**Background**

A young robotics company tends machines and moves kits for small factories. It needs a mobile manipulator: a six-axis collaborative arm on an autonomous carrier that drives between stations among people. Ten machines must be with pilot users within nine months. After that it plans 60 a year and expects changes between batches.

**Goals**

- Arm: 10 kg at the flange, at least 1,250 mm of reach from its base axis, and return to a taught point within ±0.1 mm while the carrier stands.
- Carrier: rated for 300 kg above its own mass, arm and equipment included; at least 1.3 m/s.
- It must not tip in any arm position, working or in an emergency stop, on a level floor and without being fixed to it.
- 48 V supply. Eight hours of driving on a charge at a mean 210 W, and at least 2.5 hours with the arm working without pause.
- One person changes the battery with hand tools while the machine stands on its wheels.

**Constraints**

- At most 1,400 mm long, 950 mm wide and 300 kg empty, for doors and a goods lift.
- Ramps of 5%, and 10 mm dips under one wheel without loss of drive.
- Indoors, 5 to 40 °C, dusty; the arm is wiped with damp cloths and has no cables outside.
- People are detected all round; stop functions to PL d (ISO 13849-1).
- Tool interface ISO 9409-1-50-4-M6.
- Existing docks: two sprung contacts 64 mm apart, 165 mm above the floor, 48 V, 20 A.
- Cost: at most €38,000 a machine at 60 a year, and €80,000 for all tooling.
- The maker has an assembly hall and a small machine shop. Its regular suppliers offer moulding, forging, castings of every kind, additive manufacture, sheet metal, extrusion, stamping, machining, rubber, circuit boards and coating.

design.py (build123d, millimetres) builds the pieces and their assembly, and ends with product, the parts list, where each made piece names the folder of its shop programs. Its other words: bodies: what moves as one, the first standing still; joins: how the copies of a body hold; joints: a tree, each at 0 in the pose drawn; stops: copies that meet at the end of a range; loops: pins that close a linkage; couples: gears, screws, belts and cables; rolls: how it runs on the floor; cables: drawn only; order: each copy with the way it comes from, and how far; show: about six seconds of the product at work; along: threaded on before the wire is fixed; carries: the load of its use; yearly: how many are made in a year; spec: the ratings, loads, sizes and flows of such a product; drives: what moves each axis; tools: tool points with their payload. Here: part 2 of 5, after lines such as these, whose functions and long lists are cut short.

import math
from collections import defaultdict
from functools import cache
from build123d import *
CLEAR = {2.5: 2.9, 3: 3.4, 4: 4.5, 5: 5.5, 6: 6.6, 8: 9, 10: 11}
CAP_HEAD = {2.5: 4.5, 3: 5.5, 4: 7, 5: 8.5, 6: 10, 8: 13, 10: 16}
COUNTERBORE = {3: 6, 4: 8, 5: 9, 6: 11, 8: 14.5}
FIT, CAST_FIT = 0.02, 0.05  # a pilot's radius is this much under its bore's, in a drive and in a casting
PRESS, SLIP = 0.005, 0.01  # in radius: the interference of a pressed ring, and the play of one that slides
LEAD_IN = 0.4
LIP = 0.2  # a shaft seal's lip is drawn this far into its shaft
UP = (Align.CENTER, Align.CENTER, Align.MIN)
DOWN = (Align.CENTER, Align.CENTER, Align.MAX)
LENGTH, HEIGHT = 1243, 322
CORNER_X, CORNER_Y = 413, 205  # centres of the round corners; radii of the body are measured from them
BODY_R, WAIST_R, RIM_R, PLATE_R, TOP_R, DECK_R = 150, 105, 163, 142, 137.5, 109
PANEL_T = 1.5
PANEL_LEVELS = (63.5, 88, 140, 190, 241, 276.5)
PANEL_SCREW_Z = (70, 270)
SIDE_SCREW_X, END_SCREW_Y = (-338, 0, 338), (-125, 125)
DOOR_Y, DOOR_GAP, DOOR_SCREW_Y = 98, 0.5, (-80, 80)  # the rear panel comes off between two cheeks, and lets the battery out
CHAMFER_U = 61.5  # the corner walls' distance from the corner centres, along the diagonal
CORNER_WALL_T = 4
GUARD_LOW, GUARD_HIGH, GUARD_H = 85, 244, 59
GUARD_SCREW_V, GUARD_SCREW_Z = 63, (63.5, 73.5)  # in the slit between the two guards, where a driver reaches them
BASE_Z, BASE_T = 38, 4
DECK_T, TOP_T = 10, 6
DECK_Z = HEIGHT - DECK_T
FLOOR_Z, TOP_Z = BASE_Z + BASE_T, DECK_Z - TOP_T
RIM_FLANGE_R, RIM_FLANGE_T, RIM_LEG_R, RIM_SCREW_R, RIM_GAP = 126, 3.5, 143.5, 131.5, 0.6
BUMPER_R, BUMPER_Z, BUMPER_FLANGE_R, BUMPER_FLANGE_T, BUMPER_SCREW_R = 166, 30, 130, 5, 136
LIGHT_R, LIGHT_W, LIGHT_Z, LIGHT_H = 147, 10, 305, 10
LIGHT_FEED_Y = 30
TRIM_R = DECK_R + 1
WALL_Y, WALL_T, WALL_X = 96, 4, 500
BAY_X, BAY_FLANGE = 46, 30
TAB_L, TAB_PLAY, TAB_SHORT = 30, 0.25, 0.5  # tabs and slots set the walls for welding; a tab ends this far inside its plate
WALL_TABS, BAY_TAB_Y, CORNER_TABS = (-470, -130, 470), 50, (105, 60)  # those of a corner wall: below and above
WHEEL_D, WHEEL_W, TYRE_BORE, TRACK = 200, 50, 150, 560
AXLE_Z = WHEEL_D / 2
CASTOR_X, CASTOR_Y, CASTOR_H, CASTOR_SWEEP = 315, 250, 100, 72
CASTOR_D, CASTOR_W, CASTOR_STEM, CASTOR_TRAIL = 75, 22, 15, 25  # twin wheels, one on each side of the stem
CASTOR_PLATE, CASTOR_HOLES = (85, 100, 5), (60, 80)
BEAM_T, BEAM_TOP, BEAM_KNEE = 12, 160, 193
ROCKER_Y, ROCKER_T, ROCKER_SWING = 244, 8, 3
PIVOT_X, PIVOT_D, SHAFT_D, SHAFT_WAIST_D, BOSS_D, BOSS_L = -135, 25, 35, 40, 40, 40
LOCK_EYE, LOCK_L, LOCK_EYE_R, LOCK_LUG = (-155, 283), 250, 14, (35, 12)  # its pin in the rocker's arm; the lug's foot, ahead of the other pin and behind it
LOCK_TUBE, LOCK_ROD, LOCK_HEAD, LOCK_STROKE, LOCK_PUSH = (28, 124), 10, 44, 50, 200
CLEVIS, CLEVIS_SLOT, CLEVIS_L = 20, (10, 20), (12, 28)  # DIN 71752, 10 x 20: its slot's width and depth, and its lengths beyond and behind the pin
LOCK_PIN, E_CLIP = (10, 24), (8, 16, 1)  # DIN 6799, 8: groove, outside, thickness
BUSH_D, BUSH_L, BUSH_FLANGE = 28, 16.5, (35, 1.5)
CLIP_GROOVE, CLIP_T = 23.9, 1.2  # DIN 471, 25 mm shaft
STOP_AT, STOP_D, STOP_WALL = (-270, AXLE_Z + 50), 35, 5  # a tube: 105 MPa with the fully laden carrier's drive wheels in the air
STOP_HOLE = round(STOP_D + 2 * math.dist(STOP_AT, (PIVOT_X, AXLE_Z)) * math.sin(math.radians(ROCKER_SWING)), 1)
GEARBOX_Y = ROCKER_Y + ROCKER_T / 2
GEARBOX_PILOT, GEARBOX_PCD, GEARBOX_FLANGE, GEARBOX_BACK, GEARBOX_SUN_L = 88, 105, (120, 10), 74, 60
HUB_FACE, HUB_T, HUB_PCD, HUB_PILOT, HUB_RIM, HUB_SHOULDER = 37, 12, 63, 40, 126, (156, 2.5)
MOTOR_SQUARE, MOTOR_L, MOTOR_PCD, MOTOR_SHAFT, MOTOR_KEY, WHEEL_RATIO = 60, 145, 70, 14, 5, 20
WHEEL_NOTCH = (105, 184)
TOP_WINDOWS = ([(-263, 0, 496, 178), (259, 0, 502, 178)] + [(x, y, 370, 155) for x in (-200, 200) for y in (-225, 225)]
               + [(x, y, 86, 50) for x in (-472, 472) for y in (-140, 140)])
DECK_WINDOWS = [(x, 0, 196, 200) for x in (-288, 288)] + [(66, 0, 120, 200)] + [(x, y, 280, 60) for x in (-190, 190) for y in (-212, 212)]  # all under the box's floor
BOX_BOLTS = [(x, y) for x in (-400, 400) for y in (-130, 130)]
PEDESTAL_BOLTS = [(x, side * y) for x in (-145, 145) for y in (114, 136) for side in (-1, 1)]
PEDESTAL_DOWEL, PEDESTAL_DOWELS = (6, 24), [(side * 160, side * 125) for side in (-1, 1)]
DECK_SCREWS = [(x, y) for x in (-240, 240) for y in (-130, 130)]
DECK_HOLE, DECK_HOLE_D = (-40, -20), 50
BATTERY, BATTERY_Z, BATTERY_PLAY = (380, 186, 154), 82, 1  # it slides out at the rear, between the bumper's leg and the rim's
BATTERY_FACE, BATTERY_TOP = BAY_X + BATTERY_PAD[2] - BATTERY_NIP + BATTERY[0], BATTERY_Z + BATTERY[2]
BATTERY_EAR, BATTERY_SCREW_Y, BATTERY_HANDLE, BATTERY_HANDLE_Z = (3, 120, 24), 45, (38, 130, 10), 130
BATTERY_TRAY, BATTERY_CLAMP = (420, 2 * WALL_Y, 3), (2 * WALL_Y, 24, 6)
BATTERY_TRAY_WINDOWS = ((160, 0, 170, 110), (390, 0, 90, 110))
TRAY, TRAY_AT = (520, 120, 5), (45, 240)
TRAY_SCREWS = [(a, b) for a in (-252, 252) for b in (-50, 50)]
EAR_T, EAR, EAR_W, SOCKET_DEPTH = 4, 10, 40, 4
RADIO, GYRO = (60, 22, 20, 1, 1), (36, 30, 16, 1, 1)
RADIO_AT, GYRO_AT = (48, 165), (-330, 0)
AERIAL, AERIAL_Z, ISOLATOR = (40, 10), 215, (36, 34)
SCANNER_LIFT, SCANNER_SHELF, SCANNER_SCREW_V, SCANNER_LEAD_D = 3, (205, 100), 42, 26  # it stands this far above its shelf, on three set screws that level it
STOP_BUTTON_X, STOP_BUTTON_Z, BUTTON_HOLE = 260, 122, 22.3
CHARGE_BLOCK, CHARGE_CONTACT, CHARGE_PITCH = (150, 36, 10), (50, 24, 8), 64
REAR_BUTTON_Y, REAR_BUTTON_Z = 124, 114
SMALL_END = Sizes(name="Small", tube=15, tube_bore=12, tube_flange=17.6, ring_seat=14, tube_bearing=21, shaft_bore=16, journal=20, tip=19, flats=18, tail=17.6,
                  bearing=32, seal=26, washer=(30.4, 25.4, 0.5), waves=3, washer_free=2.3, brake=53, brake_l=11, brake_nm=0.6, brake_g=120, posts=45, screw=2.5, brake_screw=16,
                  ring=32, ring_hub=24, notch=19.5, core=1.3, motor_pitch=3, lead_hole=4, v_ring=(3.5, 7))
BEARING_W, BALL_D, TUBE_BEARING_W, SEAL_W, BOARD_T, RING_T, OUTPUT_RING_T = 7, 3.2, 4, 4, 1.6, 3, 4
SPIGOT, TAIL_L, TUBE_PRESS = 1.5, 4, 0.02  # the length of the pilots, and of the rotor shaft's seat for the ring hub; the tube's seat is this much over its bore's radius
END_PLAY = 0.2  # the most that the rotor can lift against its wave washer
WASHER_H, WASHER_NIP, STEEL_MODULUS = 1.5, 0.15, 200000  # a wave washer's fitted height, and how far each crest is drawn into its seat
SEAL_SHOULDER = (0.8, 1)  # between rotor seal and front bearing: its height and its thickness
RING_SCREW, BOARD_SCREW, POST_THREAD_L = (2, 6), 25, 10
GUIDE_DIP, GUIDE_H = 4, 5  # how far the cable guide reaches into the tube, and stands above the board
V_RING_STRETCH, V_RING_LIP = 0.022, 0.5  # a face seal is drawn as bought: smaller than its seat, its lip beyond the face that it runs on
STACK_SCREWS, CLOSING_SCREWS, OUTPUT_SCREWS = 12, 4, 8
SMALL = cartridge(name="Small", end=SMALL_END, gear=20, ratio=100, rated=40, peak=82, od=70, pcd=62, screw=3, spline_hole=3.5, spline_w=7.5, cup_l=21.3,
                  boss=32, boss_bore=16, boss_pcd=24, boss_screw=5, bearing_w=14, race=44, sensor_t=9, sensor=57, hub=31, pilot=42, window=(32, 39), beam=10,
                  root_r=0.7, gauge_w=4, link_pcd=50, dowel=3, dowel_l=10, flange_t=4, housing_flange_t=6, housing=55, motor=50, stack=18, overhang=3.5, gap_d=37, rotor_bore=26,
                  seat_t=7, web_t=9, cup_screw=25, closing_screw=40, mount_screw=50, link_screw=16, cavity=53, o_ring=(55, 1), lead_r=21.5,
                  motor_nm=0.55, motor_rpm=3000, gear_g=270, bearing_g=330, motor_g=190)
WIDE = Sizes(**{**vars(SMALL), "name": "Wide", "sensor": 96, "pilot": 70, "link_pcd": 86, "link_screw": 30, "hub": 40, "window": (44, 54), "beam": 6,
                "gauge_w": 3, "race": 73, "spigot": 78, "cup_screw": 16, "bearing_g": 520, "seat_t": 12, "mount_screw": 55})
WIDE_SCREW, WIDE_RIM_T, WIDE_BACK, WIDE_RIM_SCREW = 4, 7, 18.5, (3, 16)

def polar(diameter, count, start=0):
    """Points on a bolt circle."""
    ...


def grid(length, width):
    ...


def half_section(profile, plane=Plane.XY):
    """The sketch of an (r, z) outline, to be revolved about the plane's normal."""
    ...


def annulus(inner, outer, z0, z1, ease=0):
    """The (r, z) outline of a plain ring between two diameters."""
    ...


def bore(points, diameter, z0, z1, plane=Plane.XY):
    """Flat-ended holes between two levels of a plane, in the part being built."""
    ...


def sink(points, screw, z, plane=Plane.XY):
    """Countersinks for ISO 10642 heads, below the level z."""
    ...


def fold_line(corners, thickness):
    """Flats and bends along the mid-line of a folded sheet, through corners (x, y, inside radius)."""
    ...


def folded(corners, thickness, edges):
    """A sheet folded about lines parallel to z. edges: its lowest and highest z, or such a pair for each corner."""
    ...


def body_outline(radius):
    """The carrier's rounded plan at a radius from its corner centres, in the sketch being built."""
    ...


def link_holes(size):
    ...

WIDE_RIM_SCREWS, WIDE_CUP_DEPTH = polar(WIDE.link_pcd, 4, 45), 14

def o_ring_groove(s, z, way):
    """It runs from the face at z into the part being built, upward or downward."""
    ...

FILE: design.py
def front_flange_profile(s):
    """The seal is pressed in from the gear's side, up to a shoulder. The rotor bearings' outer rings slide in their seats;
    the wave washer presses the front one against the shoulder's other side."""
    e, hub_end, seat = s.end, s.z_front_bearing + BEARING_W, s.end.bearing / 2 + SLIP
    recess, shoulder = s.z_seal - SEAL_W, e.seal / 2 - SEAL_SHOULDER[0]
    return [(e.seal / 2, recess, LEAD_IN), (s.teeth_d / 2 + 1, recess), (s.teeth_d / 2 + 1, s.z_flange), (s.od / 2, s.z_flange, LEAD_IN),
            (s.od / 2, s.z_housing), (e.bearing / 2 + 2, s.z_housing), (e.bearing / 2 + 2, hub_end, LEAD_IN), (seat, hub_end, LEAD_IN),
            (seat, s.z_front_bearing), (shoulder, s.z_front_bearing), (shoulder, s.z_seal), (e.seal / 2, s.z_seal)]


@cache
def make_front_flange(s):
    with BuildPart() as flange:
        revolve(half_section(front_flange_profile(s)), Axis.Z)
        o_ring_groove(s, s.z_flange, 1)
        bore(polar(s.pcd, STACK_SCREWS), CLEAR[s.screw], s.z_flange, s.z_housing)
    return flange.part


def motor_housing_profile(s):
    e, shoulder, wall, seat = s.end, s.z_stack + s.stack, s.z_rear_bearing, s.end.bearing / 2 + SLIP
    lip = e.bearing / 2 - 0.6
    return [(s.motor / 2 + 0.03, s.z_housing, LEAD_IN), (s.od / 2, s.z_housing, LEAD_IN), (s.od / 2, s.z_housing + 2), (s.sleeve / 2, s.z_housing + 2),
            (s.sleeve / 2, s.z_seat, LEAD_IN), (s.housing / 2 - CAST_FIT, s.z_seat), (s.housing / 2 - CAST_FIT, s.z_brake, 1), (lip, s.z_brake, 0.3),
            (lip, wall + BEARING_W + END_PLAY), (seat, wall + BEARING_W + END_PLAY), (seat, wall, LEAD_IN),
            (s.motor / 2 - 1, wall), (s.motor / 2 - 1, shoulder), (s.motor / 2 + 0.03, shoulder)]


def brake_screws(e):
    return polar(e.posts - 2, 3, 30)


def board_posts(e):
    return polar(e.posts, 3, 90)


def lead_hole(s):
    """The motor's leads rise straight from the end winding, and pass outside the wall round the brake disc."""
    return [(s.lead_r, 0)]


def closing_seat(s):
    return s.z_seat - s.screw - 0.3


@cache
def make_motor_housing(s):
    with BuildPart() as housing:
        revolve(half_section(motor_housing_profile(s)), Axis.Z)
        bore(polar(s.pcd, STACK_SCREWS), CLEAR[s.screw], s.z_housing, s.z_seat)
        bore(polar(s.pcd, CLOSING_SCREWS), COUNTERBORE[s.screw], closing_seat(s), s.z_seat)
        bore(brake_screws(s.end), s.end.screw, s.z_rear_bearing, s.z_brake)
        bore(lead_hole(s), s.end.lead_hole, s.z_rear_bearing, s.z_brake)
        with Locations(*[(x, y, s.z_brake) for x, y in lead_hole(s)]):
            Cone(s.end.lead_hole / 2, s.end.lead_hole / 2 + LEAD_IN, LEAD_IN, align=DOWN, mode=Mode.SUBTRACT)
    return housing.part


def shaft_flats(s):
    """The two lengths that drive wave generator and brake disc, each by two flats. The disc slides on its flats."""
    return [(s.z_spline, s.z_flange), (s.z_brake + 1, s.z_tail)]


def rotor_shaft_profile(s):
    e, (front, rear), rotor_end = s.end, shaft_flats(s), s.z_stack + s.stack
    abut, tail, end = e.journal / 2 + 1.6, e.tail / 2 + 2 * PRESS, s.z_tail + TAIL_L
    return [(e.shaft_bore / 2, front[0], 0.3), (e.tip / 2 - 0.01, front[0], 0.3), (e.tip / 2 - 0.01, front[1]), (e.journal / 2, front[1], 0.2),
            (e.journal / 2, s.z_front_bearing + BEARING_W), (abut, s.z_front_bearing + BEARING_W), (abut, s.z_stack - 1), (s.rotor_bore / 2 - 0.015, s.z_stack - 1, LEAD_IN),
            (s.rotor_bore / 2 - 0.015, rotor_end), (s.rotor_bore / 2 + 1, rotor_end), (s.rotor_bore / 2 + 1, rotor_end + 2), (abut, rotor_end + 2), (abut, s.z_rear_bearing),
            (e.journal / 2, s.z_rear_bearing), (e.journal / 2, rear[0], 0.2), (e.tip / 2 - 0.01, rear[0]), (e.tip / 2 - 0.01, rear[1]), (tail, rear[1]),
            (tail, end, 0.3), (e.shaft_bore / 2, end, 0.2)]


@cache
def make_rotor_shaft(s):
    with BuildPart() as shaft:
        revolve(half_section(rotor_shaft_profile(s)), Axis.Z)
        for z0, z1 in shaft_flats(s):
            with Locations(*[(0, side * (s.end.flats / 2 + 2), z0) for side in (-1, 1)]):
                Box(s.end.tip, 4, z1 - z0, align=UP, mode=Mode.SUBTRACT)
    return shaft.part


def ring_hub_profile(e):
    """It is pressed on the rotor shaft's tail, and carries the motor's encoder ring outside and the cable tube's sealed bearing inside. z = 0 is the shaft's shoulder."""
    bearing = TAIL_L + 1
    top, seat, relief = bearing + TUBE_BEARING_W, e.tube_bearing / 2 - PRESS, e.tube_bearing / 2 - 0.7
    return [(e.tail / 2, 0, 0.2), (e.ring_hub / 2 + 0.5, 0, LEAD_IN), (e.ring_hub / 2 + 0.5, top - RING_T), (e.ring_hub / 2 - FIT, top - RING_T), (e.ring_hub / 2 - FIT, top, 0.3),
            (seat, top, 0.3), (seat, bearing), (relief, bearing), (relief, bearing - 0.5), (e.tail / 2, bearing - 0.5)]


@cache
def make_ring_hub(e):
    with BuildPart() as hub:
        revolve(half_section(ring_hub_profile(e)), Axis.Z)
    return hub.part


def cable_tube_profile(s):
    """It is pressed into the sensor up to its flange, runs in a bearing at its far end, and has a shoulder there for the output's encoder ring."""
    e, seat_end = s.end, s.sensor_t + SPIGOT
    inner, seat, body, ring_seat = e.tube_bore / 2, e.tube / 2 + TUBE_PRESS, e.tube / 2 - SLIP, e.ring_seat / 2 - SLIP
    return [(inner, -0.5, 1), (e.tube_flange / 2, -0.5, 0.3), (e.tube_flange / 2, 1), (seat, 1), (seat, seat_end - 1), (body, seat_end), (body, s.z_output_ring, 0.2),
            (ring_seat, s.z_output_ring), (ring_seat, s.z_tube_end, 0.3), (inner, s.z_tube_end, 0.3)]


@cache
def make_cable_tube(s):
    with BuildPart() as tube:
        revolve(half_section(cable_tube_profile(s)), Axis.Z)
    return tube.part


def board_hole(e):
    return e.tube_bore + 2


def guide_bore(e):
    return e.tube_bore - 2.6


@cache
def make_cable_guide(e):
    """A bush in the driver board, whose top is z = 0. It keeps the cores off the turning tube's end; a tie through its two windows takes their pull off the plugs."""
    inner, nose, neck, collar = guide_bore(e) / 2, e.tube_bore / 2 - 0.3, board_hole(e) / 2 - 0.05, board_hole(e) / 2 + 0.8
    tip = -BOARD_T - 0.5 - GUIDE_DIP
    with BuildPart() as guide:
        revolve(half_section([(inner, tip, 0.4), (nose, tip, 0.3), (nose, -BOARD_T), (neck, -BOARD_T, 0.3), (neck, 0), (collar, 0), (collar, GUIDE_H), (inner, GUIDE_H)]), Axis.Z)
        fillet(guide.edges().group_by(Axis.Z)[-1].sort_by(SortBy.RADIUS)[0], 2)
        with Locations((0, 0, 0.8)):
            Box(2 * collar + 2, 3, 1.4, align=UP, mode=Mode.SUBTRACT)
    return guide.part


NOTCH_W = 7


def lead_notch(e, z0, z1):
    """The gap in brake, reader and board through which the leads come up, inside the housing's diameter. In the brake a wall is left between it and the disc."""
    with Locations((e.notch, 0, z0)):
        Box(e.brake, NOTCH_W, z1 - z0, align=(Align.MIN, Align.CENTER, Align.MIN), mode=Mode.SUBTRACT)


@cache
def make_driver_board(e):
    with BuildPart() as board:
        with BuildSketch():
            Circle(e.brake / 2)
            Circle(board_hole(e) / 2, mode=Mode.SUBTRACT)
            with Locations((e.notch + 10, 0)):
                RectangleRounded(20, NOTCH_W, 1, mode=Mode.SUBTRACT)
        extrude(amount=BOARD_T)
        bore(board_posts(e), e.screw + 0.2, 0, BOARD_T)
    return board.part


# Bought parts of a cartridge
def ring(inner, outer, z0, z1, ease=0):
    with BuildPart() as part:
        revolve(half_section(annulus(inner, outer, z0, z1, ease)), Axis.Z)
    return part.part


def flatted_bore(e, z0, z1):
    """The bore with two flats that takes an end of the rotor shaft."""
    with BuildSketch(Plane.XY.offset(z0)) as hole:
        Circle(e.tip / 2)
        Rectangle(e.tip, e.flats + 0.04, mode=Mode.INTERSECT)
    extrude(hole.sketch, amount=z1 - z0, mode=Mode.SUBTRACT)


def seal_sizes(s):
    """The shaft and the bore of the seal that closes the gear's grease room at the output."""
    shaft = s.hub if s is WIDE else s.race
    return shaft, shaft + (8 if s.end is SMALL_END else 12)


@cache
def make_output_bearing_outer(s):
    seal = seal_sizes(s)[1] / 2
    with BuildPart() as outer:
        revolve(half_section([(seal, s.sensor_t), (s.od / 2, s.sensor_t, 1), (s.od / 2, s.z_cup, LEAD_IN), (s.race / 2 + 0.2, s.z_cup),
                              (s.race / 2 + 0.2, s.sensor_t + SEAL_W), (seal, s.sensor_t + SEAL_W)]), Axis.Z)
        bore(polar(s.pcd, STACK_SCREWS), s.screw, s.sensor_t + 3, s.z_cup)
    return outer.part


@cache
def make_output_bearing_inner(s):
    """One recess centres the torque sensor, the other the flexspline."""
    front, back = s.sensor_t + SPIGOT, s.z_cup - SPIGOT
    with BuildPart() as inner:
        revolve(half_section([(s.hub / 2, s.sensor_t, 0.3), (s.race / 2, s.sensor_t, LEAD_IN), (s.race / 2, s.z_cup), (s.boss / 2, s.z_cup, 0.3), (s.boss / 2, back),
                              (s.boss_bore / 2, back), (s.boss_bore / 2, front), (s.hub / 2, front)]), Axis.Z)
        bore(polar(s.boss_pcd, OUTPUT_SCREWS), CLEAR[s.boss_screw], s.sensor_t, s.z_cup)
    return inner.part


@cache
def make_wide_bearing_inner():
    s, seal = WIDE, seal_sizes(WIDE)[1] / 2
    with BuildPart() as inner:
        revolve(half_section([(seal, s.sensor_t, 0.3), (s.race / 2, s.sensor_t), (s.race / 2, WIDE_BACK), (s.od / 2, WIDE_BACK), (s.od / 2, s.z_cup, LEAD_IN),
                              (s.hub / 2 + 1, s.z_cup), (s.hub / 2 + 1, s.sensor_t + SEAL_W), (seal, s.sensor_t + SEAL_W)]), Axis.Z)
        bore(polar(s.pcd, STACK_SCREWS), s.screw, s.sensor_t + 3, s.z_cup)
    return inner.part


@cache
def make_wide_bearing_outer():
    s = WIDE
    with BuildPart() as outer:
        revolve(half_section([(s.spigot / 2, WIDE_RIM_T, 0.3), (s.sensor / 2, WIDE_RIM_T, LEAD_IN), (s.sensor / 2, WIDE_BACK, LEAD_IN), (s.race / 2 + 0.2, WIDE_BACK),
                              (s.race / 2 + 0.2, s.sensor_t), (s.spigot / 2, s.sensor_t)]), Axis.Z)
        bore(link_holes(s), CLEAR[WIDE_SCREW], WIDE_RIM_T, WIDE_BACK)
        bore(WIDE_RIM_SCREWS, CLEAR[WIDE_RIM_SCREW[0]], WIDE_RIM_T, WIDE_BACK)
    return outer.part


def lip_seal(shaft, housing):
    """Its closed back lies on z = 0; its open side faces the grease."""
    with BuildPart() as seal:
        revolve(half_section([(shaft / 2 - LIP, 1.8), (shaft / 2 + 1, 0), (housing / 2, 0), (housing / 2, SEAL_W), (housing / 2 - 1, SEAL_W), (housing / 2 - 1, 1),
                              (shaft / 2 + 1.2, 1), (shaft / 2 + 1, SEAL_W - 1), (shaft / 2 + 0.4, SEAL_W - 1)]), Axis.Z)
    return seal.part


@cache
def make_output_seal(s):
    return lip_seal(*seal_sizes(s))


@cache
def make_rotor_seal(e):
    return lip_seal(e.journal, e.seal)


@cache
def o_ring(inside, cord):
    with BuildPart() as seal:
        Torus((inside + cord) / 2, cord / 2)
    return seal.part


@cache
def make_face_seal(s):
    """A V-ring that keeps what enters a joint's seam from the sensor's windows. It sits on the sensor, and its lip runs on the output bearing at z = 0."""
    seat, (height, width) = s.sensor / 2, s.end.v_ring
    inner, outer, waist = round(seat * (1 - V_RING_STRETCH), 1), seat + height, width / 2
    with BuildPart() as seal:
        revolve(half_section([(inner, width), (outer, width, 1), (outer, waist), (seat + 1.2, waist), (outer, 0.3), (outer - 0.6, -V_RING_LIP),
                              (seat, waist - 0.5), (inner, waist)]), Axis.Z)
    return seal.part


@cache
def make_circular_spline(s):
    with BuildPart() as spline:
        revolve(half_section(annulus(s.teeth_d, s.od, s.z_spline, s.z_flange, 0.3)), Axis.Z)
        bore(polar(s.pcd, STACK_SCREWS), s.spline_hole, s.z_spline, s.z_flange)
    return spline.part


def boss_top(s):
    return s.z_cup + round(0.084 * s.teeth_d, 1)


@cache
def make_flexspline(s):
    """Its boss is a pilot, which centres the cup on the output within 0.01."""
    r, t, low, boss = s.teeth_d / 2 - 0.15, 0.011 * s.teeth_d, s.z_cup, s.boss / 2 - SLIP
    with BuildPart() as cup:
        revolve(half_section([(s.boss_bore / 2, low - SPIGOT), (boss, low - SPIGOT, 0.2), (boss, low + t), (r - t / 2, low + t, 3 * t), (r - t / 2, s.z_spline - t), (r, s.z_spline),
                              (r, s.z_flange), (r - 1.5 * t, s.z_flange), (r - 1.5 * t, low + 2 * t, 2.4 * t), (boss, low + 2 * t), (boss, boss_top(s)),
                              (s.boss_bore / 2, boss_top(s))]), Axis.Z)
        bore(polar(s.boss_pcd, OUTPUT_SCREWS), CLEAR[s.boss_screw], low - SPIGOT, boss_top(s))
    return cup.part


@cache
def make_wave_generator(s):
    outer, balls = 0.967 * s.teeth_d - 0.5, 0.82 * s.teeth_d
    with BuildPart() as plug:
        revolve(half_section(annulus(0, outer, s.z_spline, s.z_flange)), Axis.Z)
        for z in (s.z_spline, s.z_flange - 1.5):  # the gap between the races of its thin bearing
            revolve(half_section(annulus(balls - 0.06 * s.teeth_d, balls + 0.06 * s.teeth_d, z, z + 1.5)), Axis.Z, mode=Mode.SUBTRACT)
        flatted_bore(s.end, s.z_spline, s.z_flange)
    return plug.part


@cache
def make_stator(s):
    with BuildPart() as stator:
        revolve(half_section(annulus(s.gap_d, s.motor, s.z_stack, s.z_stack + s.stack)), Axis.Z)
        revolve(half_section(annulus(s.gap_d + 2, s.motor - 4.4, s.z_stack - s.overhang, s.z_stack + s.stack + s.overhang, 1)), Axis.Z)  # end windings
    return stator.part


@cache
def make_rotor(s):
    return ring(s.rotor_bore, s.gap_d - 1.2, s.z_stack, s.z_stack + s.stack, 0.3)


def ball_row(e, play=0, mode=Mode.ADD):
    """The balls of a rotor bearing, drawn as one ring with the outer race."""
    with Locations((0, 0, BEARING_W / 2)):
        Torus((e.journal + e.bearing) / 4, BALL_D / 2 + play, mode=mode)


@cache
def make_rotor_bearing_inner(e):
    with BuildPart() as inner:
        revolve(half_section(annulus(e.journal, e.journal + 3.8, 0, BEARING_W, 0.3)), Axis.Z)
        ball_row(e, 0.1, Mode.SUBTRACT)
    return inner.part


@cache
def make_rotor_bearing_outer(e):
    with BuildPart() as outer:
        revolve(half_section(annulus(e.journal + 4, e.bearing, 0, BEARING_W, 0.3)), Axis.Z)
        ball_row(e)
    return outer.part


@cache
def make_tube_bearing_inner(e):
    return ring(e.tube, e.tube + 2.6, 0, TUBE_BEARING_W, 0.2)


@cache
def make_tube_bearing_outer(e):
    return ring(e.tube + 2.8, e.tube_bearing, 0, TUBE_BEARING_W, 0.2)


def preload(e):
    """The wave washer's force as fitted: 243 and 93 N, at 1,000 and 1,090 MPa. At rated torque the wave generators thrust with 147, 86 and 40 N."""
    outer, inner, strip = e.washer
    rate = STEEL_MODULUS * (outer - inner) / 2 * strip ** 3 * e.waves ** 4 / (2.4 * ((outer + inner) / 2) ** 3) * outer / inner
    return round(rate * (e.washer_free - WASHER_H))


@cache
def make_wave_washer(e):
    """Its waves press the rear rotor bearing's outer ring, which ends at z = 0, away from the brake."""
    *diameters, strip = e.washer
    middle, swing = (WASHER_H - strip) / 2, (WASHER_H - strip) / 2 + WASHER_NIP
    rims = [Edge.make_spline([Vector(x, y, middle + swing * math.cos(k * math.pi / 6)) for k, (x, y) in enumerate(polar(d, 12 * e.waves))], periodic=True) for d in diameters]
    with BuildPart() as washer:
        extrude(Face.make_surface_from_curves(*rims), amount=strip, dir=(0, 0, 1))
    return washer.part


def brake_seat(e):
    return e.brake_l - e.screw - 0.5


@cache
def make_brake(e):
    with BuildPart() as brake:
        revolve(half_section([(e.tip / 2 + 1, 0), (e.brake / 2, 0), (e.brake / 2, e.brake_l, 0.5), (e.ring_hub / 2 + 1, e.brake_l), (e.ring_hub / 2 + 1, 5.2),
                              (e.posts / 2 - 4, 5.2), (e.posts / 2 - 4, 1.8), (e.tip / 2 + 1, 1.8)]), Axis.Z)
        bore(brake_screws(e), CLEAR[e.screw], 0, e.brake_l)
        bore(brake_screws(e), CAP_HEAD[e.screw] + 0.5, brake_seat(e), e.brake_l)
        bore(board_posts(e), e.screw, e.brake_l - POST_THREAD_L, e.brake_l)
        lead_notch(e, 0, e.brake_l)
    return brake.part


@cache
def make_brake_disc(e):
    """It floats on the shaft's flats, so that the springs pinch it from both sides."""
    top = e.brake_l - TAIL_L - 1.5
    with BuildPart() as disc:
        revolve(half_section(annulus(0, e.posts - 8.6, 2, 5)), Axis.Z)
        revolve(half_section(annulus(0, e.tip + 1.6, 1.5, top)), Axis.Z)
        flatted_bore(e, 1.5, top)
    return disc.part


@cache
def make_motor_encoder_ring(e):
    return ring(e.ring_hub, e.ring, 0, RING_T)


RING_SCREW_AT = Plane((0, 0, OUTPUT_RING_T / 2), (1, 0, 0), (0, -1, 0))


@cache
def make_output_encoder_ring(e):
    with BuildPart() as disc:
        revolve(half_section(annulus(e.ring_seat, e.ring, 0, OUTPUT_RING_T)), Axis.Z)
        bore([(0, 0)], RING_SCREW[0], 0, e.ring / 2, RING_SCREW_AT)
    return disc.part


@cache
def make_encoder_reader(e):
    """An annular board between the two rings, on three spacers that also carry the driver board. It stands on the brake."""
    level, height = SMALL.z_reader - SMALL.z_motor_ring + 1, SMALL.z_board - SMALL.z_motor_ring + 1
    with BuildPart() as reader:
        revolve(half_section(annulus(e.tube + 2, e.brake, level, level + BOARD_T)), Axis.Z)
        with Locations(*board_posts(e)):
            Cylinder(e.screw, height, align=UP)
        bore(board_posts(e), e.screw + 0.3, 0, height)
        lead_notch(e, 0, height)
    return reader.part


@cache
def make_gauge_bridge(s):
    """A flexible circuit with two independent bridges, each with a pair of strain gauges on each beam and an amplifier of its own."""
    with BuildPart() as bridge:
        with BuildSketch(Plane.XY.offset(0.6)):
            for angle in (0, 90):
                Rectangle(s.window[1] - 2, s.gauge_w, rotation=angle)
            Circle(s.window[0] / 2 + 1.5)
            Circle(s.boss_pcd / 2 + s.boss_screw / 2 + 0.5, mode=Mode.SUBTRACT)
        extrude(amount=0.4)
    return bridge.part


ROOT2 = math.sqrt(2)
CASTORS = grid(2 * CASTOR_X, 2 * CASTOR_Y)
CORNERS = [Location((x * CORNER_X, y * CORNER_Y, 0), (0, 0, angle)) for x, y, angle in ((1, 1, 45), (-1, 1, 135), (-1, -1, 225), (1, -1, 315))]
TAB_LOW, TAB_HIGH, SLOT_L = BASE_Z + TAB_SHORT, DECK_Z - TAB_SHORT, TAB_L + 2 * TAB_PLAY


def edge_screws(radius):
    return ([(x, side * (CORNER_Y + radius)) for x in (-380, -150, 150, 380) for side in (-1, 1)]
            + [(side * (CORNER_X + radius), y) for y in (-140, 140) for side in (-1, 1)])


BUMPER_SCREWS, RIM_SCREWS = edge_screws(BUMPER_SCREW_R), edge_screws(RIM_SCREW_R)
GYRO_SCREWS = [(GYRO_AT[0], GYRO_AT[1] + side * (GYRO[1] + EAR) / 2) for side in (-1, 1)]
LOCK_ANCHOR = (LOCK_EYE[0] - LOCK_L, LOCK_EYE[1])

LUG_TAB_X = LOCK_ANCHOR[0] + (LOCK_LUG[1] - LOCK_LUG[0]) / 2
SHELF_SEAT = BATTERY_Z - BATTERY_TRAY[2]
BATTERY_SCREWS, BATTERY_SCREW_Z = [(side * BATTERY_SCREW_Y, 0) for side in (-1, 1)], BATTERY_TOP + 2 * BATTERY_PLAY + BATTERY_CLAMP[1] / 2


def windows(sizes, radius=10):
    """Rounded windows, each (x, y, length, width), in the sketch being built."""
    for x, y, length, width in sizes:
        with Locations((x, y)):
            RectangleRounded(length, width, radius, mode=Mode.SUBTRACT)


def wall_slots(corner_tab):
    """The slots for the tabs of long walls and corner walls, in the sketch being built."""
    with Locations(*[(x, side * (WALL_Y + WALL_T / 2)) for x in WALL_TABS for side in (-1, 1)]):
        Rectangle(SLOT_L, WALL_T + 2 * TAB_PLAY, mode=Mode.SUBTRACT)
    with Locations(*[corner * Pos(CHAMFER_U - CORNER_WALL_T / 2, side * corner_tab) for corner in CORNERS for side in (-1, 1)]):
        Rectangle(CORNER_WALL_T + 2 * TAB_PLAY, SLOT_L, mode=Mode.SUBTRACT)


def wall_tabs(below=(), above=()):
    """A standing wall's tabs, in the sketch being built."""
    for places, z0, z1 in ((below, TAB_LOW, FLOOR_Z), (above, TOP_Z, TAB_HIGH)):
        for x in places:
            with Locations((x, (z0 + z1) / 2)):
                Rectangle(TAB_L, z1 - z0)


@cache
def make_base_plate():
    with BuildPart() as plate:
        with BuildSketch():
            body_outline(PLATE_R)
            with Locations(*CASTORS):
                Circle(CASTOR_SWEEP, mode=Mode.SUBTRACT)
            with Locations(*[(0, side * (WHEEL_NOTCH[1] + 100)) for side in (-1, 1)]):
                RectangleRounded(2 * WHEEL_NOTCH[0], 200, 12, mode=Mode.SUBTRACT)
            for x, thickness in ((BAY_X - WALL_T / 2, WALL_T), (CASTOR_X, BEAM_T)):
                with Locations(*[(x, side * BAY_TAB_Y) for side in (-1, 1)]):
                    Rectangle(thickness + 2 * TAB_PLAY, SLOT_L, mode=Mode.SUBTRACT)
            wall_slots(CORNER_TABS[0])
        extrude(amount=BASE_T)
        bore(BUMPER_SCREWS + GYRO_SCREWS, 4, 0, BASE_T)
    return plate.part


@cache
def make_top_frame():
    with BuildPart() as frame:
        with BuildSketch():
            body_outline(TOP_R)
            windows(TOP_WINDOWS)
            wall_slots(CORNER_TABS[1])
            with Locations(*[(LUG_TAB_X, side * ROCKER_Y) for side in (-1, 1)]):
                Rectangle(SLOT_L, ROCKER_T + 2 * TAB_PLAY, mode=Mode.SUBTRACT)
        extrude(amount=TOP_T)
        bore(PEDESTAL_DOWELS, PEDESTAL_DOWEL[0], 0, TOP_T)
        bore(BOX_BOLTS + PEDESTAL_BOLTS + DECK_SCREWS, 6, 0, TOP_T)
        bore(RIM_SCREWS, 4, 0, TOP_T)
    return frame.part


FRONT_WINDOW, REAR_WINDOW, WINDOW_R = (-370, 225, 170, 110), (365, 268, 100, 52), 16  # the cables' ways: x, z, length, height
WALL_WINDOWS = [FRONT_WINDOW, (0, AXLE_Z + 4, 76, 104), (175, 132, 200, 64), (410, 150, 120, 100), REAR_WINDOW]


@cache
def make_long_wall():
    """x and y of the sketch are the carrier's x and z."""
    with BuildPart() as wall:
        with BuildSketch():
            with Locations((0, (FLOOR_Z + TOP_Z) / 2)):
                Rectangle(2 * WALL_X, TOP_Z - FLOOR_Z)
            wall_tabs(WALL_TABS, WALL_TABS)
            windows(WALL_WINDOWS, WINDOW_R)
            with Locations((CASTOR_X, FLOOR_Z)):
                Rectangle(BEAM_T + 2 * TAB_PLAY, 2 * (SHELF_SEAT - FLOOR_Z), mode=Mode.SUBTRACT)  # it is set down over the castor beam
        extrude(amount=WALL_T)
        bore([(PIVOT_X, AXLE_Z)], SHAFT_D + 0.3, 0, WALL_T)
        bore([STOP_AT], STOP_D + 0.3, 0, WALL_T)
        bore([(TRAY_AT[0] + a, TRAY_AT[1] + b) for a, b in TRAY_SCREWS], 4, 0, WALL_T)
    return wall.part


def bay_wall_line():
    top = BATTERY_TOP + BATTERY_PLAY + WALL_T / 2
    return [(-WALL_T / 2, TAB_LOW), (-WALL_T / 2, top, WALL_T), (BAY_FLANGE, top)]


@cache
def make_bay_wall():
    """The far end of the battery bay, whose flange keeps the pack's nose down: x runs toward the battery, y is up."""
    with BuildPart() as wall:
        add(folded(bay_wall_line(), WALL_T, (-WALL_Y, WALL_Y)))
        with BuildSketch(Plane.ZY):
            with Locations((0, FLOOR_Z)):
                Rectangle(2 * WALL_Y, BASE_T, align=(Align.CENTER, Align.MAX))
                with GridLocations(2 * BAY_TAB_Y, 0, 2, 1):
                    Rectangle(TAB_L, 2 * BASE_T, mode=Mode.SUBTRACT)  # two tabs stay
        extrude(amount=2 * WALL_T, both=True, mode=Mode.SUBTRACT)
    return wall.part


PAD_TOP = CASTOR_H + ROCKER_T


@cache
def make_castor_beam():
    """It reaches over the rear castors, and dips under the battery's tray. x and y of the sketch are the carrier's y and z."""
    foot, tip, notch = CASTOR_Y - CASTOR_SWEEP - 2, CASTOR_Y + CASTOR_PLATE[1] / 2 - 5, WALL_Y + WALL_T + TAB_PLAY
    side = [(foot, FLOOR_Z), (foot, SHELF_SEAT), (BEAM_KNEE, PAD_TOP), (tip, PAD_TOP), (tip, PAD_TOP + BEAM_T), (BEAM_KNEE, BEAM_TOP), (notch, BEAM_TOP), (notch, SHELF_SEAT)]
    with BuildPart() as beam:
        with BuildSketch():
            Polygon(*side, *[(-y, z) for y, z in reversed(side)], align=None)
            wall_tabs((-BAY_TAB_Y, BAY_TAB_Y))
        extrude(amount=BEAM_T)
    return beam.part


@cache
def make_lock_lug():
    """It hangs under the top frame. x and y of the sketch are the carrier's x and z."""
    (x, z), (ahead, behind) = LOCK_ANCHOR, LOCK_LUG
    with BuildPart() as lug:
        with BuildSketch():
            Polygon((x - behind, z - behind / 2), (x + behind, z), (x + behind, TOP_Z), (x - ahead, TOP_Z), (x - ahead, TOP_Z - TOP_T), align=None)
            with Locations(LOCK_ANCHOR):
                Circle(LOCK_EYE_R)
            wall_tabs(above=[LUG_TAB_X])
        extrude(amount=ROCKER_T)
        bore([LOCK_ANCHOR], LOCK_PIN[0], 0, ROCKER_T)
    return lug.part


def wall_half_width(radius):
    return round(radius * ROOT2 - CHAMFER_U, 1)


GUARD_HOLES = [(side * GUARD_SCREW_V, z) for side in (-1, 1) for rise in GUARD_SCREW_Z for z in (GUARD_LOW + rise, GUARD_HIGH - rise)]
SCANNER_PLATE_HOLES = [(side * SCANNER_SCREW_V, GUARD_LOW + rise) for side in (-1, 1) for rise in GUARD_SCREW_Z]
SCANNER_LEAD_Z, GROMMET_HOLE = 125, 16


@cache
def make_corner_wall():
    """It closes a corner between the waisted panels: x across the corner, y up."""
    leg, full, waist, top = (wall_half_width(r) for r in (PLATE_R - 1, BODY_R - 3.5, WAIST_R - 3, TOP_R - 1))
    _, low, waist_low, waist_high, high, _ = PANEL_LEVELS
    side = [(leg, FLOOR_Z), (leg, low - 9), (full, low - 9), (full, low - 1), (waist, waist_low - 1), (waist, waist_high + 1), (full, high + 1), (full, high + 19), (top, high + 19), (top, TOP_Z)]
    with BuildPart() as wall:
        with BuildSketch():
            Polygon(*side, *[(-v, z) for v, z in reversed(side)], align=None)
            wall_tabs(*[(-v, v) for v in CORNER_TABS])
        extrude(amount=CORNER_WALL_T)
        bore(GUARD_HOLES + SCANNER_PLATE_HOLES, 5, 0, CORNER_WALL_T)
        bore([(0, SCANNER_LEAD_Z)], GROMMET_HOLE, 0, CORNER_WALL_T)
    return wall.part


BUSH_END = BOSS_L / 2 + BUSH_FLANGE[1]


def cross_shaft_profile():
    """The long walls lie against its two inner shoulders."""
    shoulder, clip = ROCKER_Y - BUSH_END - 0.2, ROCKER_Y + BUSH_END + 0.1
    r = PIVOT_D / 2 - 0.025
    half = [(SHAFT_WAIST_D / 2, WALL_Y, LEAD_IN), (SHAFT_D / 2, WALL_Y), (SHAFT_D / 2, shoulder, LEAD_IN), (r, shoulder), (r, clip), (CLIP_GROOVE / 2, clip), (CLIP_GROOVE / 2, clip + 1.5), (r, clip + 1.5), (r, clip + 4.5, 1), (0, clip + 4.5)]
    return [(r, -z, *c) for r, z, *c in reversed(half)] + half


@cache
def make_cross_shaft():
    with BuildPart() as shaft:
        revolve(half_section(cross_shaft_profile()), Axis.Z)
    return shaft.part


STOP_BAR_L = 2 * ROCKER_Y + 24


@cache
def make_stop_bar():
    with BuildPart() as bar:
        Cylinder(STOP_D / 2, STOP_BAR_L)
        Hole(STOP_D / 2 - STOP_WALL)
    return bar.part


@cache
def make_battery_clamp():
    """A bar across the bay's mouth. Two screws draw the battery's ear up to it, and so press the pack into its pad."""
    with BuildPart() as clamp:
        Box(*BATTERY_CLAMP, align=UP)
        bore(BATTERY_SCREWS, 6, 0, BATTERY_CLAMP[2])
    return clamp.part


@cache
def make_battery_tray():
    """The shelf that the battery slides on."""
    with BuildPart() as plate:
        with BuildSketch():
            with Locations((BAY_X + BATTERY_TRAY[0] / 2, 0)):
                RectangleRounded(*BATTERY_TRAY[:2], 5)
            windows(BATTERY_TRAY_WINDOWS, WINDOW_R)
        extrude(amount=BATTERY_TRAY[2])
    return plate.part


GEARBOX_SCREWS = polar(GEARBOX_PCD, 6)


@cache
def make_rocker_plate():
    """It reaches from the front castor to the drive wheel, with an upright arm for the lock. x and y of the sketch are the carrier's x and z."""
    tip, knee, top, (x, z) = 5 - CASTOR_X - CASTOR_PLATE[0] / 2, CASTOR_SWEEP - CASTOR_X, STOP_AT[1] + STOP_HOLE / 2 + 16, LOCK_EYE
    with BuildPart() as plate:
        with BuildSketch():
            Polygon((tip, PAD_TOP), (knee - 22, PAD_TOP), (knee, AXLE_Z - 12), (PIVOT_X - 20, AXLE_Z - 36), (-WHEEL_NOTCH[0], AXLE_Z - 42), (-10, AXLE_Z - 61), (10, AXLE_Z + 61),
                    (PIVOT_X + 25, AXLE_Z + 52), (x + LOCK_EYE_R, z), (x - LOCK_EYE_R, z), (PIVOT_X - 55, AXLE_Z + 65),
                    (STOP_AT[0] + 15, top), (STOP_AT[0] - 20, top), (tip, PAD_TOP + 18), align=None)
            with Locations((0, AXLE_Z)):
                Circle(62)
            with Locations(LOCK_EYE):
                Circle(LOCK_EYE_R)
        extrude(amount=ROCKER_T)
        bore([(0, AXLE_Z)], GEARBOX_PILOT + 0.4, 0, ROCKER_T)
        bore([(x, AXLE_Z + z) for x, z in GEARBOX_SCREWS], 6, 0, ROCKER_T)
        bore([(PIVOT_X, AXLE_Z)], BOSS_D + 0.3, 0, ROCKER_T)
        bore([STOP_AT], STOP_HOLE, 0, ROCKER_T)
        bore([LOCK_EYE], LOCK_PIN[0], 0, ROCKER_T)
    return plate.part


@cache
def make_rocker_pad():
    """The seat of a castor; the rear ones have the same pad under their beam."""
    with BuildPart() as pad:
        with BuildSketch():
            RectangleRounded(*CASTOR_PLATE[:2], 10)
        extrude(amount=ROCKER_T)
        bore(grid(*CASTOR_HOLES), 8, 0, ROCKER_T)
    return pad.part


def rocker_boss_profile(stock=0):
    inner, outer, end = BUSH_D / 2 - stock, BOSS_D / 2, BOSS_L / 2
    return [(inner, -end, 0.6 + stock), (outer, -end, 0.6), (outer, end, 0.6), (inner, end, 0.6 + stock)]


@cache
def make_rocker_boss():
    with BuildPart() as boss:
        revolve(half_section(rocker_boss_profile()), Axis.Z)
    return boss.part


HUB_SCREWS = polar(HUB_PCD, 6)


def wheel_hub_profile():
    """z runs outward from the rocker's face, as the gearbox's does."""
    inner = (TRACK - WHEEL_W) / 2 - GEARBOX_Y
    outer, back, shoulder = inner + WHEEL_W, inner - HUB_SHOULDER[1], HUB_SHOULDER[0] / 2
    rim = TYRE_BORE / 2 - 0.06  # the tyre's band is bonded on
    return [(HUB_PILOT / 2, HUB_FACE, LEAD_IN), (HUB_RIM / 2, HUB_FACE), (HUB_RIM / 2, back, 1), (shoulder, back, LEAD_IN), (shoulder, inner), (rim, inner), (rim, outer, 1),
            (HUB_RIM / 2, outer, 1), (HUB_RIM / 2, HUB_FACE + HUB_T), (HUB_PILOT / 2, HUB_FACE + HUB_T, LEAD_IN)]


@cache
def make_wheel_hub():
    with BuildPart() as hub:
        revolve(half_section(wheel_hub_profile()), Axis.Z)
        bore(HUB_SCREWS, CLEAR[8], HUB_FACE, HUB_FACE + HUB_T)
    return hub.part


@cache
def make_tyre():
    with BuildPart() as tyre:
        Cylinder(WHEEL_D / 2, WHEEL_W)
        fillet(tyre.edges().filter_by(GeomType.CIRCLE), 3)
        Hole(TYRE_BORE / 2)
    return tyre.part


MOTOR_SCREWS, SUN_END = polar(MOTOR_PCD, 4, 45), GEARBOX_SUN_L - GEARBOX_BACK


@cache
def make_gearbox_housing():
    with BuildPart() as housing:
        revolve(half_section([(25, -GEARBOX_BACK), (GEARBOX_PILOT / 2, -GEARBOX_BACK, 1), (GEARBOX_PILOT / 2, 0), (GEARBOX_FLANGE[0] / 2, 0), (GEARBOX_FLANGE[0] / 2, GEARBOX_FLANGE[1], 0.5),
                              (46, GEARBOX_FLANGE[1]), (46, HUB_FACE - 9, 2), (32.2, HUB_FACE - 9), (32.2, SUN_END), (12.2, SUN_END), (12.2, 4 - GEARBOX_BACK), (25, 4 - GEARBOX_BACK)]), Axis.Z)
        bore(GEARBOX_SCREWS, CLEAR[6], 0, GEARBOX_FLANGE[1])
        bore(MOTOR_SCREWS, 5, -GEARBOX_BACK, 12 - GEARBOX_BACK)
    return housing.part


@cache
def make_gearbox_output():
    with BuildPart() as output:
        revolve(half_section([(0, SUN_END + 0.3), (32, SUN_END + 0.3), (32, HUB_FACE - 8.7), (40, HUB_FACE - 8.7), (40, HUB_FACE, 0.5), (HUB_PILOT / 2 - FIT, HUB_FACE),
                              (HUB_PILOT / 2 - FIT, HUB_FACE + 4, 0.5), (0, HUB_FACE + 4)]), Axis.Z)
        bore(HUB_SCREWS, 8, HUB_FACE - 8.7, HUB_FACE)
    return output.part


@cache
def make_gearbox_sun():
    mouth, floor = 5 - GEARBOX_BACK, 32 - GEARBOX_BACK
    with BuildPart() as sun:
        revolve(half_section([(MOTOR_SHAFT / 2, mouth, 0.5), (12, mouth), (12, SUN_END), (0, SUN_END), (0, floor), (MOTOR_SHAFT / 2, floor)]), Axis.Z)
        with Locations((MOTOR_SHAFT / 2, 0, floor)):
            Box(4.6, MOTOR_KEY, GEARBOX_BACK, align=DOWN, mode=Mode.SUBTRACT)
    return sun.part


@cache
def make_wheel_motor():
    """Servo motor with brake and encoder; its flange lies on z = 0."""
    with BuildPart() as motor:
        with BuildSketch():
            RectangleRounded(MOTOR_SQUARE, MOTOR_SQUARE, 4)
        extrude(amount=-MOTOR_L)
        bore(MOTOR_SCREWS, 13, -MOTOR_L, -8)
        with Locations(*[Location((x, y, -8), (0, 0, 0)) for x, y in grid(MOTOR_SQUARE, MOTOR_SQUARE)]):
            Box(14, 14, MOTOR_L, align=DOWN, mode=Mode.SUBTRACT)
        Cylinder(25 - FIT, 3, align=UP)
        with Locations((0, MOTOR_SQUARE / 2 + 4, 25 - MOTOR_L)):
            Box(24, 8, 34)  # power and encoder sockets
        bore(MOTOR_SCREWS, CLEAR[5], -8, 0)
        bore([(0, 0)], MOTOR_SHAFT + 0.2, -20, 3)
        bore([(0, 0)], 30.4, -70.2, -19.8)
    return motor.part


@cache
def make_wheel_motor_shaft():
    with BuildPart() as shaft:
        revolve(half_section([(0, -70), (15, -70), (15, -20), (MOTOR_SHAFT / 2, -20), (MOTOR_SHAFT / 2, 30, 0.5), (0, 30)]), Axis.Z)
        with Locations((MOTOR_SHAFT / 2, 0, 18)):
            Box(4, MOTOR_KEY, 20)
    return shaft.part


@cache
def make_rocker_bush():
    with BuildPart() as bush:
        revolve(half_section([(PIVOT_D / 2, 0), (BUSH_FLANGE[0] / 2, 0), (BUSH_FLANGE[0] / 2, BUSH_FLANGE[1]), (BUSH_D / 2, BUSH_FLANGE[1]), (BUSH_D / 2, BUSH_L, 0.5), (PIVOT_D / 2, BUSH_L)]), Axis.Z)
    return bush.part


@cache
def make_circlip():
    with BuildPart() as clip:
        with BuildSketch():
            with Locations((0, -0.6)):
                Circle(CLIP_GROOVE / 2 + 2.6)
            with Locations(*[(side * 3.4, CLIP_GROOVE / 2 + 1.8) for side in (-1, 1)]):
                Circle(2.4)
                Circle(1, mode=Mode.SUBTRACT)
            Circle(CLIP_GROOVE / 2, mode=Mode.SUBTRACT)
            with Locations((0, CLIP_GROOVE / 2)):
                Rectangle(1.6, 12, mode=Mode.SUBTRACT)
        extrude(amount=CLIP_T)
    return clip.part


def clevis(z, way):
    """A fork of the lock round a pin at z, in the part being built; way: 1 if the rest of the lock lies above it."""
    (beyond, behind), (slot, depth) = CLEVIS_L, CLEVIS_SLOT
    with Locations((0, 0, z + way * (behind - beyond) / 2)):
        Box(CLEVIS, CLEVIS, beyond + behind)
    with Locations((0, 0, z)):
        Box(CLEVIS, slot, 2 * depth, mode=Mode.SUBTRACT)
    bore([(0, z)], LOCK_PIN[0], -CLEVIS, CLEVIS, Plane.XZ)


LOCK_MOUTH, LOCK_ROD_END = CLEVIS_L[1] + LOCK_TUBE[1], CLEVIS_L[1] + LOCK_STROKE
LOCK_SOCKET = (LOCK_TUBE[0] / 2, 0, LOCK_L - CLEVIS_L[1] - LOCK_HEAD / 2)


@cache
def make_rocker_lock():
    """The gas spring's tube. z runs from its pin toward the rod's."""
    r, bottom, floor = LOCK_TUBE[0] / 2, CLEVIS_L[1], LOCK_ROD_END - LOCK_STROKE / 2
    with BuildPart() as tube:
        revolve(half_section([(0, bottom), (r, bottom, 1.5), (r, LOCK_MOUTH, 2), (LOCK_ROD / 2 + 0.05, LOCK_MOUTH), (LOCK_ROD / 2 + 0.05, floor), (0, floor)]), Axis.Z)
        clevis(0, 1)
    return tube.part


@cache
def make_rocker_lock_rod():
    """The rod at half stroke, with the solenoid that opens its valve."""
    with BuildPart() as rod:
        with Locations((0, 0, LOCK_SOCKET[2])):
            Box(LOCK_TUBE[0], LOCK_TUBE[0], LOCK_HEAD)
        chamfer(rod.edges().filter_by(Axis.Z), 2)
        with Locations((0, 0, LOCK_ROD_END)):
            Cylinder(LOCK_ROD / 2, LOCK_SOCKET[2] - LOCK_ROD_END, align=UP)
        clevis(LOCK_L, -1)
    return rod.part


PIN_GROOVE = CLEVIS + 0.3


@cache
def make_lock_pin():
    """Its head bears on z = 0."""
    (d, length), groove, width = LOCK_PIN, E_CLIP[0] / 2, E_CLIP[2] + 0.05
    r = d / 2 - 0.04
    with BuildPart() as bolt:
        revolve(half_section([(0, -length), (r, -length, 0.8), (r, -PIN_GROOVE - width), (groove, -PIN_GROOVE - width), (groove, -PIN_GROOVE), (r, -PIN_GROOVE),
                              (r, 0), (r + 2, 0), (r + 2, 2, 0.5), (0, 2)]), Axis.Z)
    return bolt.part


@cache
def make_e_clip():
    groove, outside, thick = E_CLIP
    with BuildPart() as clip:
        with BuildSketch():
            Circle(outside / 2)
            Circle(groove / 2, mode=Mode.SUBTRACT)
            Rectangle(outside, 0.85 * groove, align=(Align.MIN, Align.CENTER), mode=Mode.SUBTRACT)
        extrude(amount=thick)
    return clip.part


CASTOR_AXLE, CASTOR_RACE = (-CASTOR_TRAIL, 0, CASTOR_D / 2 - CASTOR_H), (31, -12, -20)  # the races' radius, the gap between them, and their underside
CASTOR_TREAD = (CASTOR_STEM + 1 + CASTOR_W) / 2


@cache
def make_castor_plate():
    r, gap, under_side = CASTOR_RACE
    with BuildPart() as plate:
        with BuildSketch():
            RectangleRounded(*CASTOR_PLATE[:2], 7.5)
        extrude(amount=-CASTOR_PLATE[2])
        revolve(half_section([(0, -CASTOR_PLATE[2]), (r - 4, -CASTOR_PLATE[2]), (r, gap), (8, gap), (8, under_side + 3), (11, under_side + 3), (11, under_side), (0, under_side)]),
                Axis.Z)  # upper race and king pin
        bore(grid(*CASTOR_HOLES), CLEAR[8], -CASTOR_PLATE[2], 0)
    return plate.part


@cache
def make_castor_fork():
    (r, gap, under_side), (x, _, z) = CASTOR_RACE, CASTOR_AXLE
    with BuildPart() as fork:
        with BuildSketch(Plane.XZ):
            Polygon((r - 6, under_side), (6 - r, under_side), (x - 13, z), (x + 13, z - 4), align=None)
            with Locations((x, z)):
                Circle(14)
        extrude(amount=CASTOR_STEM / 2, both=True)
        revolve(half_section([(0, under_side), (r, under_side, 2), (r, gap - 0.2), (0, gap - 0.2)]), Axis.Z)  # lower race
        bore([(0, 0)], 16.2, under_side, gap)
        bore([(0, 0)], 22.4, under_side - 0.2, under_side + 3.2)
        with Locations(Location(CASTOR_AXLE, (90, 0, 0))):
            Cylinder(6, 2 * CASTOR_TREAD + CASTOR_W)
            for side in (-1, 1):
                with Locations((0, 0, side * (CASTOR_TREAD + CASTOR_W / 2 - 1.5))):
                    Cylinder(9, 3)
    return fork.part


@cache
def make_castor_wheel():
    half = CASTOR_W / 2
    with BuildPart() as wheel:
        revolve(half_section([(6.1, -half), (CASTOR_D / 2, -half, 2), (CASTOR_D / 2, half, 2), (16, half), (16, half - 3.2), (6.1, half - 3.2)]), Axis.Z)
    return wheel.part


# ================================================================ carrier: rims, panels, guards and deck
def ring_path(radius, z=0, gap=RIM_GAP):
    """A line round the body that starts and ends in the middle of its back."""
    x, y = CORNER_X + radius, CORNER_Y + radius
    with BuildLine() as path:
        FilletPolyline((x, gap / 2, z), (x, y, z), (-x, y, z), (-x, -y, z), (x, -y, z), (x, -gap / 2, z), radius=radius)
    return path.wire()


def swept_ring(section, radius):
    """A profile, drawn in (radius, z), bent round the body."""
    with BuildPart() as band:
        with BuildSketch(Plane((CORNER_X, RIM_GAP / 2, 0), (1, 0, 0), (0, -1, 0))):
            add(section)
        sweep(path=ring_path(radius))
    return band.part


def on_body(x, y, z):
    """A plane on the outside of the body at a point of a side, an end or a corner; its normal points out."""
    out = Vector(x - max(-CORNER_X, min(CORNER_X, x)), y - max(-CORNER_Y, min(CORNER_Y, y))).normalized()
    return Plane((x, y, z), (-out.Y, out.X, 0), out)


def skin_screws(z):
    """Where panels and collars are screwed to a rim."""
    slant = BODY_R / ROOT2
    points = ([(x, side * (CORNER_Y + BODY_R)) for side in (-1, 1) for x in SIDE_SCREW_X] + [(side * (CORNER_X + BODY_R), y) for side in (-1, 1) for y in END_SCREW_Y]
              + grid(2 * (CORNER_X + slant), 2 * (CORNER_Y + slant)))
    return [on_body(x, y, z) for x, y in points]


def door_screws(z):
    return [on_body(CORNER_X + BODY_R, y, z) for y in DOOR_SCREW_Y]


LEG_R = BODY_R - PANEL_T

LIGHT_GROOVE = (LIGHT_R - LIGHT_W / 2 - 0.3, LIGHT_R + LIGHT_W / 2 + 0.3)
RIM_TOP, RIM_WALL = DECK_Z + RIM_FLANGE_T, 2.5


def rim_section():
    """A hollow bead with a groove for the light strip, a flange on the top frame and a leg for the panels."""
    lip, (inner, ledge), skirt, web = PANEL_LEVELS[-1] + 0.5, LIGHT_GROOVE, TOP_R + 1, RIM_LEG_R + 1.5
    with BuildSketch() as profile:
        with BuildLine():
            Polyline((ledge, LIGHT_Z + 4), (ledge, LIGHT_Z), (inner, LIGHT_Z), (inner, RIM_TOP), (RIM_FLANGE_R, RIM_TOP), (RIM_FLANGE_R, DECK_Z), (skirt, DECK_Z),
                     (skirt, LIGHT_Z - RIM_WALL), (web, LIGHT_Z - RIM_WALL), (web, lip + 2), (RIM_LEG_R, lip), (RIM_LEG_R, lip - 15), (LEG_R, lip - 15), (LEG_R, lip),
                     (BODY_R + 2, lip))
            ThreePointArc((BODY_R + 2, lip), (RIM_R, 293), (ledge, LIGHT_Z + 4))
        make_face()
        with BuildLine():
            Polyline((156, LIGHT_Z - RIM_WALL), (LEG_R, LIGHT_Z - RIM_WALL), (LEG_R, lip + RIM_WALL), (BODY_R + 2, lip + RIM_WALL))
            ThreePointArc((BODY_R + 2, lip + RIM_WALL), (RIM_R - RIM_WALL, 293), (156, LIGHT_Z - RIM_WALL))
        make_face(mode=Mode.SUBTRACT)
    return profile.sketch


def bumper_section():
    lip, under_plate = PANEL_LEVELS[0] - 0.5, BASE_Z - BUMPER_FLANGE_T
    with BuildSketch() as profile:
        with BuildLine():
            Polyline((BODY_R + 4, BUMPER_Z), (RIM_LEG_R, BUMPER_Z), (RIM_LEG_R - 2, under_plate), (BUMPER_FLANGE_R, under_plate), (BUMPER_FLANGE_R, BASE_Z), (RIM_LEG_R, BASE_Z),
                     (RIM_LEG_R, lip + 14), (LEG_R, lip + 14), (LEG_R, lip), (BODY_R + 2, lip))
            ThreePointArc((BODY_R + 2, lip), (BUMPER_R, 46), (BODY_R + 4, BUMPER_Z))
        make_face()
        with BuildLine():
            Polyline((BODY_R + 4, BUMPER_Z + RIM_WALL), (LEG_R, BUMPER_Z + RIM_WALL), (LEG_R, lip - RIM_WALL), (BODY_R + 2, lip - RIM_WALL))
            ThreePointArc((BODY_R + 2, lip - RIM_WALL), (BUMPER_R - RIM_WALL, 46), (BODY_R + 4, BUMPER_Z + RIM_WALL))
        make_face(mode=Mode.SUBTRACT)
    return profile.sketch


def trim_section():
    """It falls from the deck to the light strip and hides the rim's screws."""
    edge = LIGHT_GROOVE[0] - 0.7
    with BuildSketch() as profile:
        with BuildLine():
            Polyline((edge, RIM_TOP + 1), (edge, RIM_TOP), (RIM_FLANGE_R - 0.5, RIM_TOP), (RIM_FLANGE_R - 0.5, DECK_Z), (TRIM_R, DECK_Z), (TRIM_R, HEIGHT), (TRIM_R + 4, HEIGHT))
            TangentArc((TRIM_R + 4, HEIGHT), (edge, RIM_TOP + 1), tangent=(1, 0))
        make_face()
    return profile.sketch


LIGHT_FEED = (CORNER_X + LIGHT_GROOVE[0] + 1.6, LIGHT_FEED_Y)


@cache
def make_rim():
    with BuildPart() as rim:
        add(swept_ring(rim_section(), BODY_R))
        bore(RIM_SCREWS, CLEAR[4], DECK_Z, RIM_TOP)
        sink(RIM_SCREWS, 4, RIM_TOP)
        for plane in skin_screws(PANEL_SCREW_Z[1]) + door_screws(PANEL_SCREW_Z[1]):
            bore([(0, 0)], 4, -8, 0, plane)
        bore([LIGHT_FEED], 3, LIGHT_Z - RIM_WALL, LIGHT_Z)  # the light strip's lead
    return rim.part


@cache
def make_bumper():
    with BuildPart() as bumper:
        add(swept_ring(bumper_section(), BODY_R))
        bore(BUMPER_SCREWS, CLEAR[4], BASE_Z - BUMPER_FLANGE_T, BASE_Z)
        for plane in skin_screws(PANEL_SCREW_Z[0]) + door_screws(PANEL_SCREW_Z[0]):
            bore([(0, 0)], 4, -8, 0, plane)
    return bumper.part


@cache
def make_trim():
    return swept_ring(trim_section(), BODY_R)


@cache
def make_light_strip():
    with BuildSketch() as profile:
        with Locations((LIGHT_R, LIGHT_Z + LIGHT_H / 2)):
            Rectangle(LIGHT_W, LIGHT_H)
        fillet(profile.vertices().group_by(Axis.Y)[-1], 4)
    return swept_ring(profile.sketch, LIGHT_R)


@cache
def make_deck():
    with BuildPart() as deck:
        with BuildSketch():
            body_outline(DECK_R)
            windows(DECK_WINDOWS)
        extrude(amount=DECK_T)
        bore(BOX_BOLTS + PEDESTAL_BOLTS + PEDESTAL_DOWELS, CLEAR[6], 0, DECK_T)
        bore([DECK_HOLE], DECK_HOLE_D, 0, DECK_T)
        bore(BOX_UNIT_SCREWS, 4, 0, DECK_T)
        bore(DECK_SCREWS, CLEAR[6], 0, DECK_T)
        sink(DECK_SCREWS, 6, DECK_T)
    return deck.part


PANEL_RADII = (BODY_R, BODY_R, WAIST_R, WAIST_R, BODY_R, BODY_R)


def panel_line():
    """The waisted section of a panel: x is the radius, y is up."""
    return [(r - PANEL_T / 2, z, PANEL_T) for r, z in zip(PANEL_RADII, PANEL_LEVELS)]


def on_panel(along, z):
    """A plane on a panel's outer face, in the panel's coordinates."""
    flat = next(f for f in fold_line(panel_line(), PANEL_T)[0] if f.start.Y + f.way.Y * f.length > z)
    out = Vector(flat.way.Y, -flat.way.X)
    return Plane(flat.start + flat.way * ((z - flat.start.Y) / flat.way.Y) + out * (PANEL_T / 2) + Vector(0, 0, along), (0, 0, 1), out)


def panel(half_length, screws, holes, start=-math.inf, stop=math.inf):
    """Its ends follow the corner walls, unless it is cut square at a start or a stop. holes: (along, z, diameter)."""
    ends = [half_length + CHAMFER_U * ROOT2 - r for r in PANEL_RADII]
    with BuildPart() as sheet:
        add(folded(panel_line(), PANEL_T, [(max(-e, start), min(e, stop)) for e in ends]))
        for along, z, diameter in [(a, z, CLEAR[4]) for a in screws for z in PANEL_SCREW_Z] + holes:
            bore([(0, 0)], diameter, -PANEL_T - 1, 1, on_panel(along, z))
    return sheet.part


RADIO_SCREWS = [(RADIO_AT[0], RADIO_AT[1] + side * (RADIO[1] + EAR) / 2) for side in (-1, 1)]
CHARGE_Z = sum(PANEL_LEVELS[2:4]) / 2
CHARGE_SCREWS = [(side * (CHARGE_BLOCK[0] / 2 - 8), 0) for side in (-1, 1)]
CHARGE_STUDS = [(side * CHARGE_PITCH / 2, 0) for side in (-1, 1)]


@cache
def make_side_panel():
    return panel(CORNER_X, SIDE_SCREW_X, [(side * STOP_BUTTON_X, STOP_BUTTON_Z, BUTTON_HOLE) for side in (-1, 1)])


@cache
def make_front_panel():
    return panel(CORNER_Y, END_SCREW_Y, [(y, z, CLEAR[3]) for y, z in RADIO_SCREWS])


@cache
def make_rear_panel():
    """The battery's door, with the holes for the charging block."""
    return panel(CORNER_Y, DOOR_SCREW_Y, [(y, CHARGE_Z, CLEAR[4]) for y, _ in CHARGE_SCREWS] + [(y, CHARGE_Z, 20) for y, _ in CHARGE_STUDS], -DOOR_Y, DOOR_Y)


@cache
def make_left_cheek():
    """It carries main switch and aerial."""
    return panel(CORNER_Y, END_SCREW_Y[1:], [(REAR_BUTTON_Y, z, BUTTON_HOLE) for z in (REAR_BUTTON_Z, AERIAL_Z)], start=DOOR_Y + DOOR_GAP)
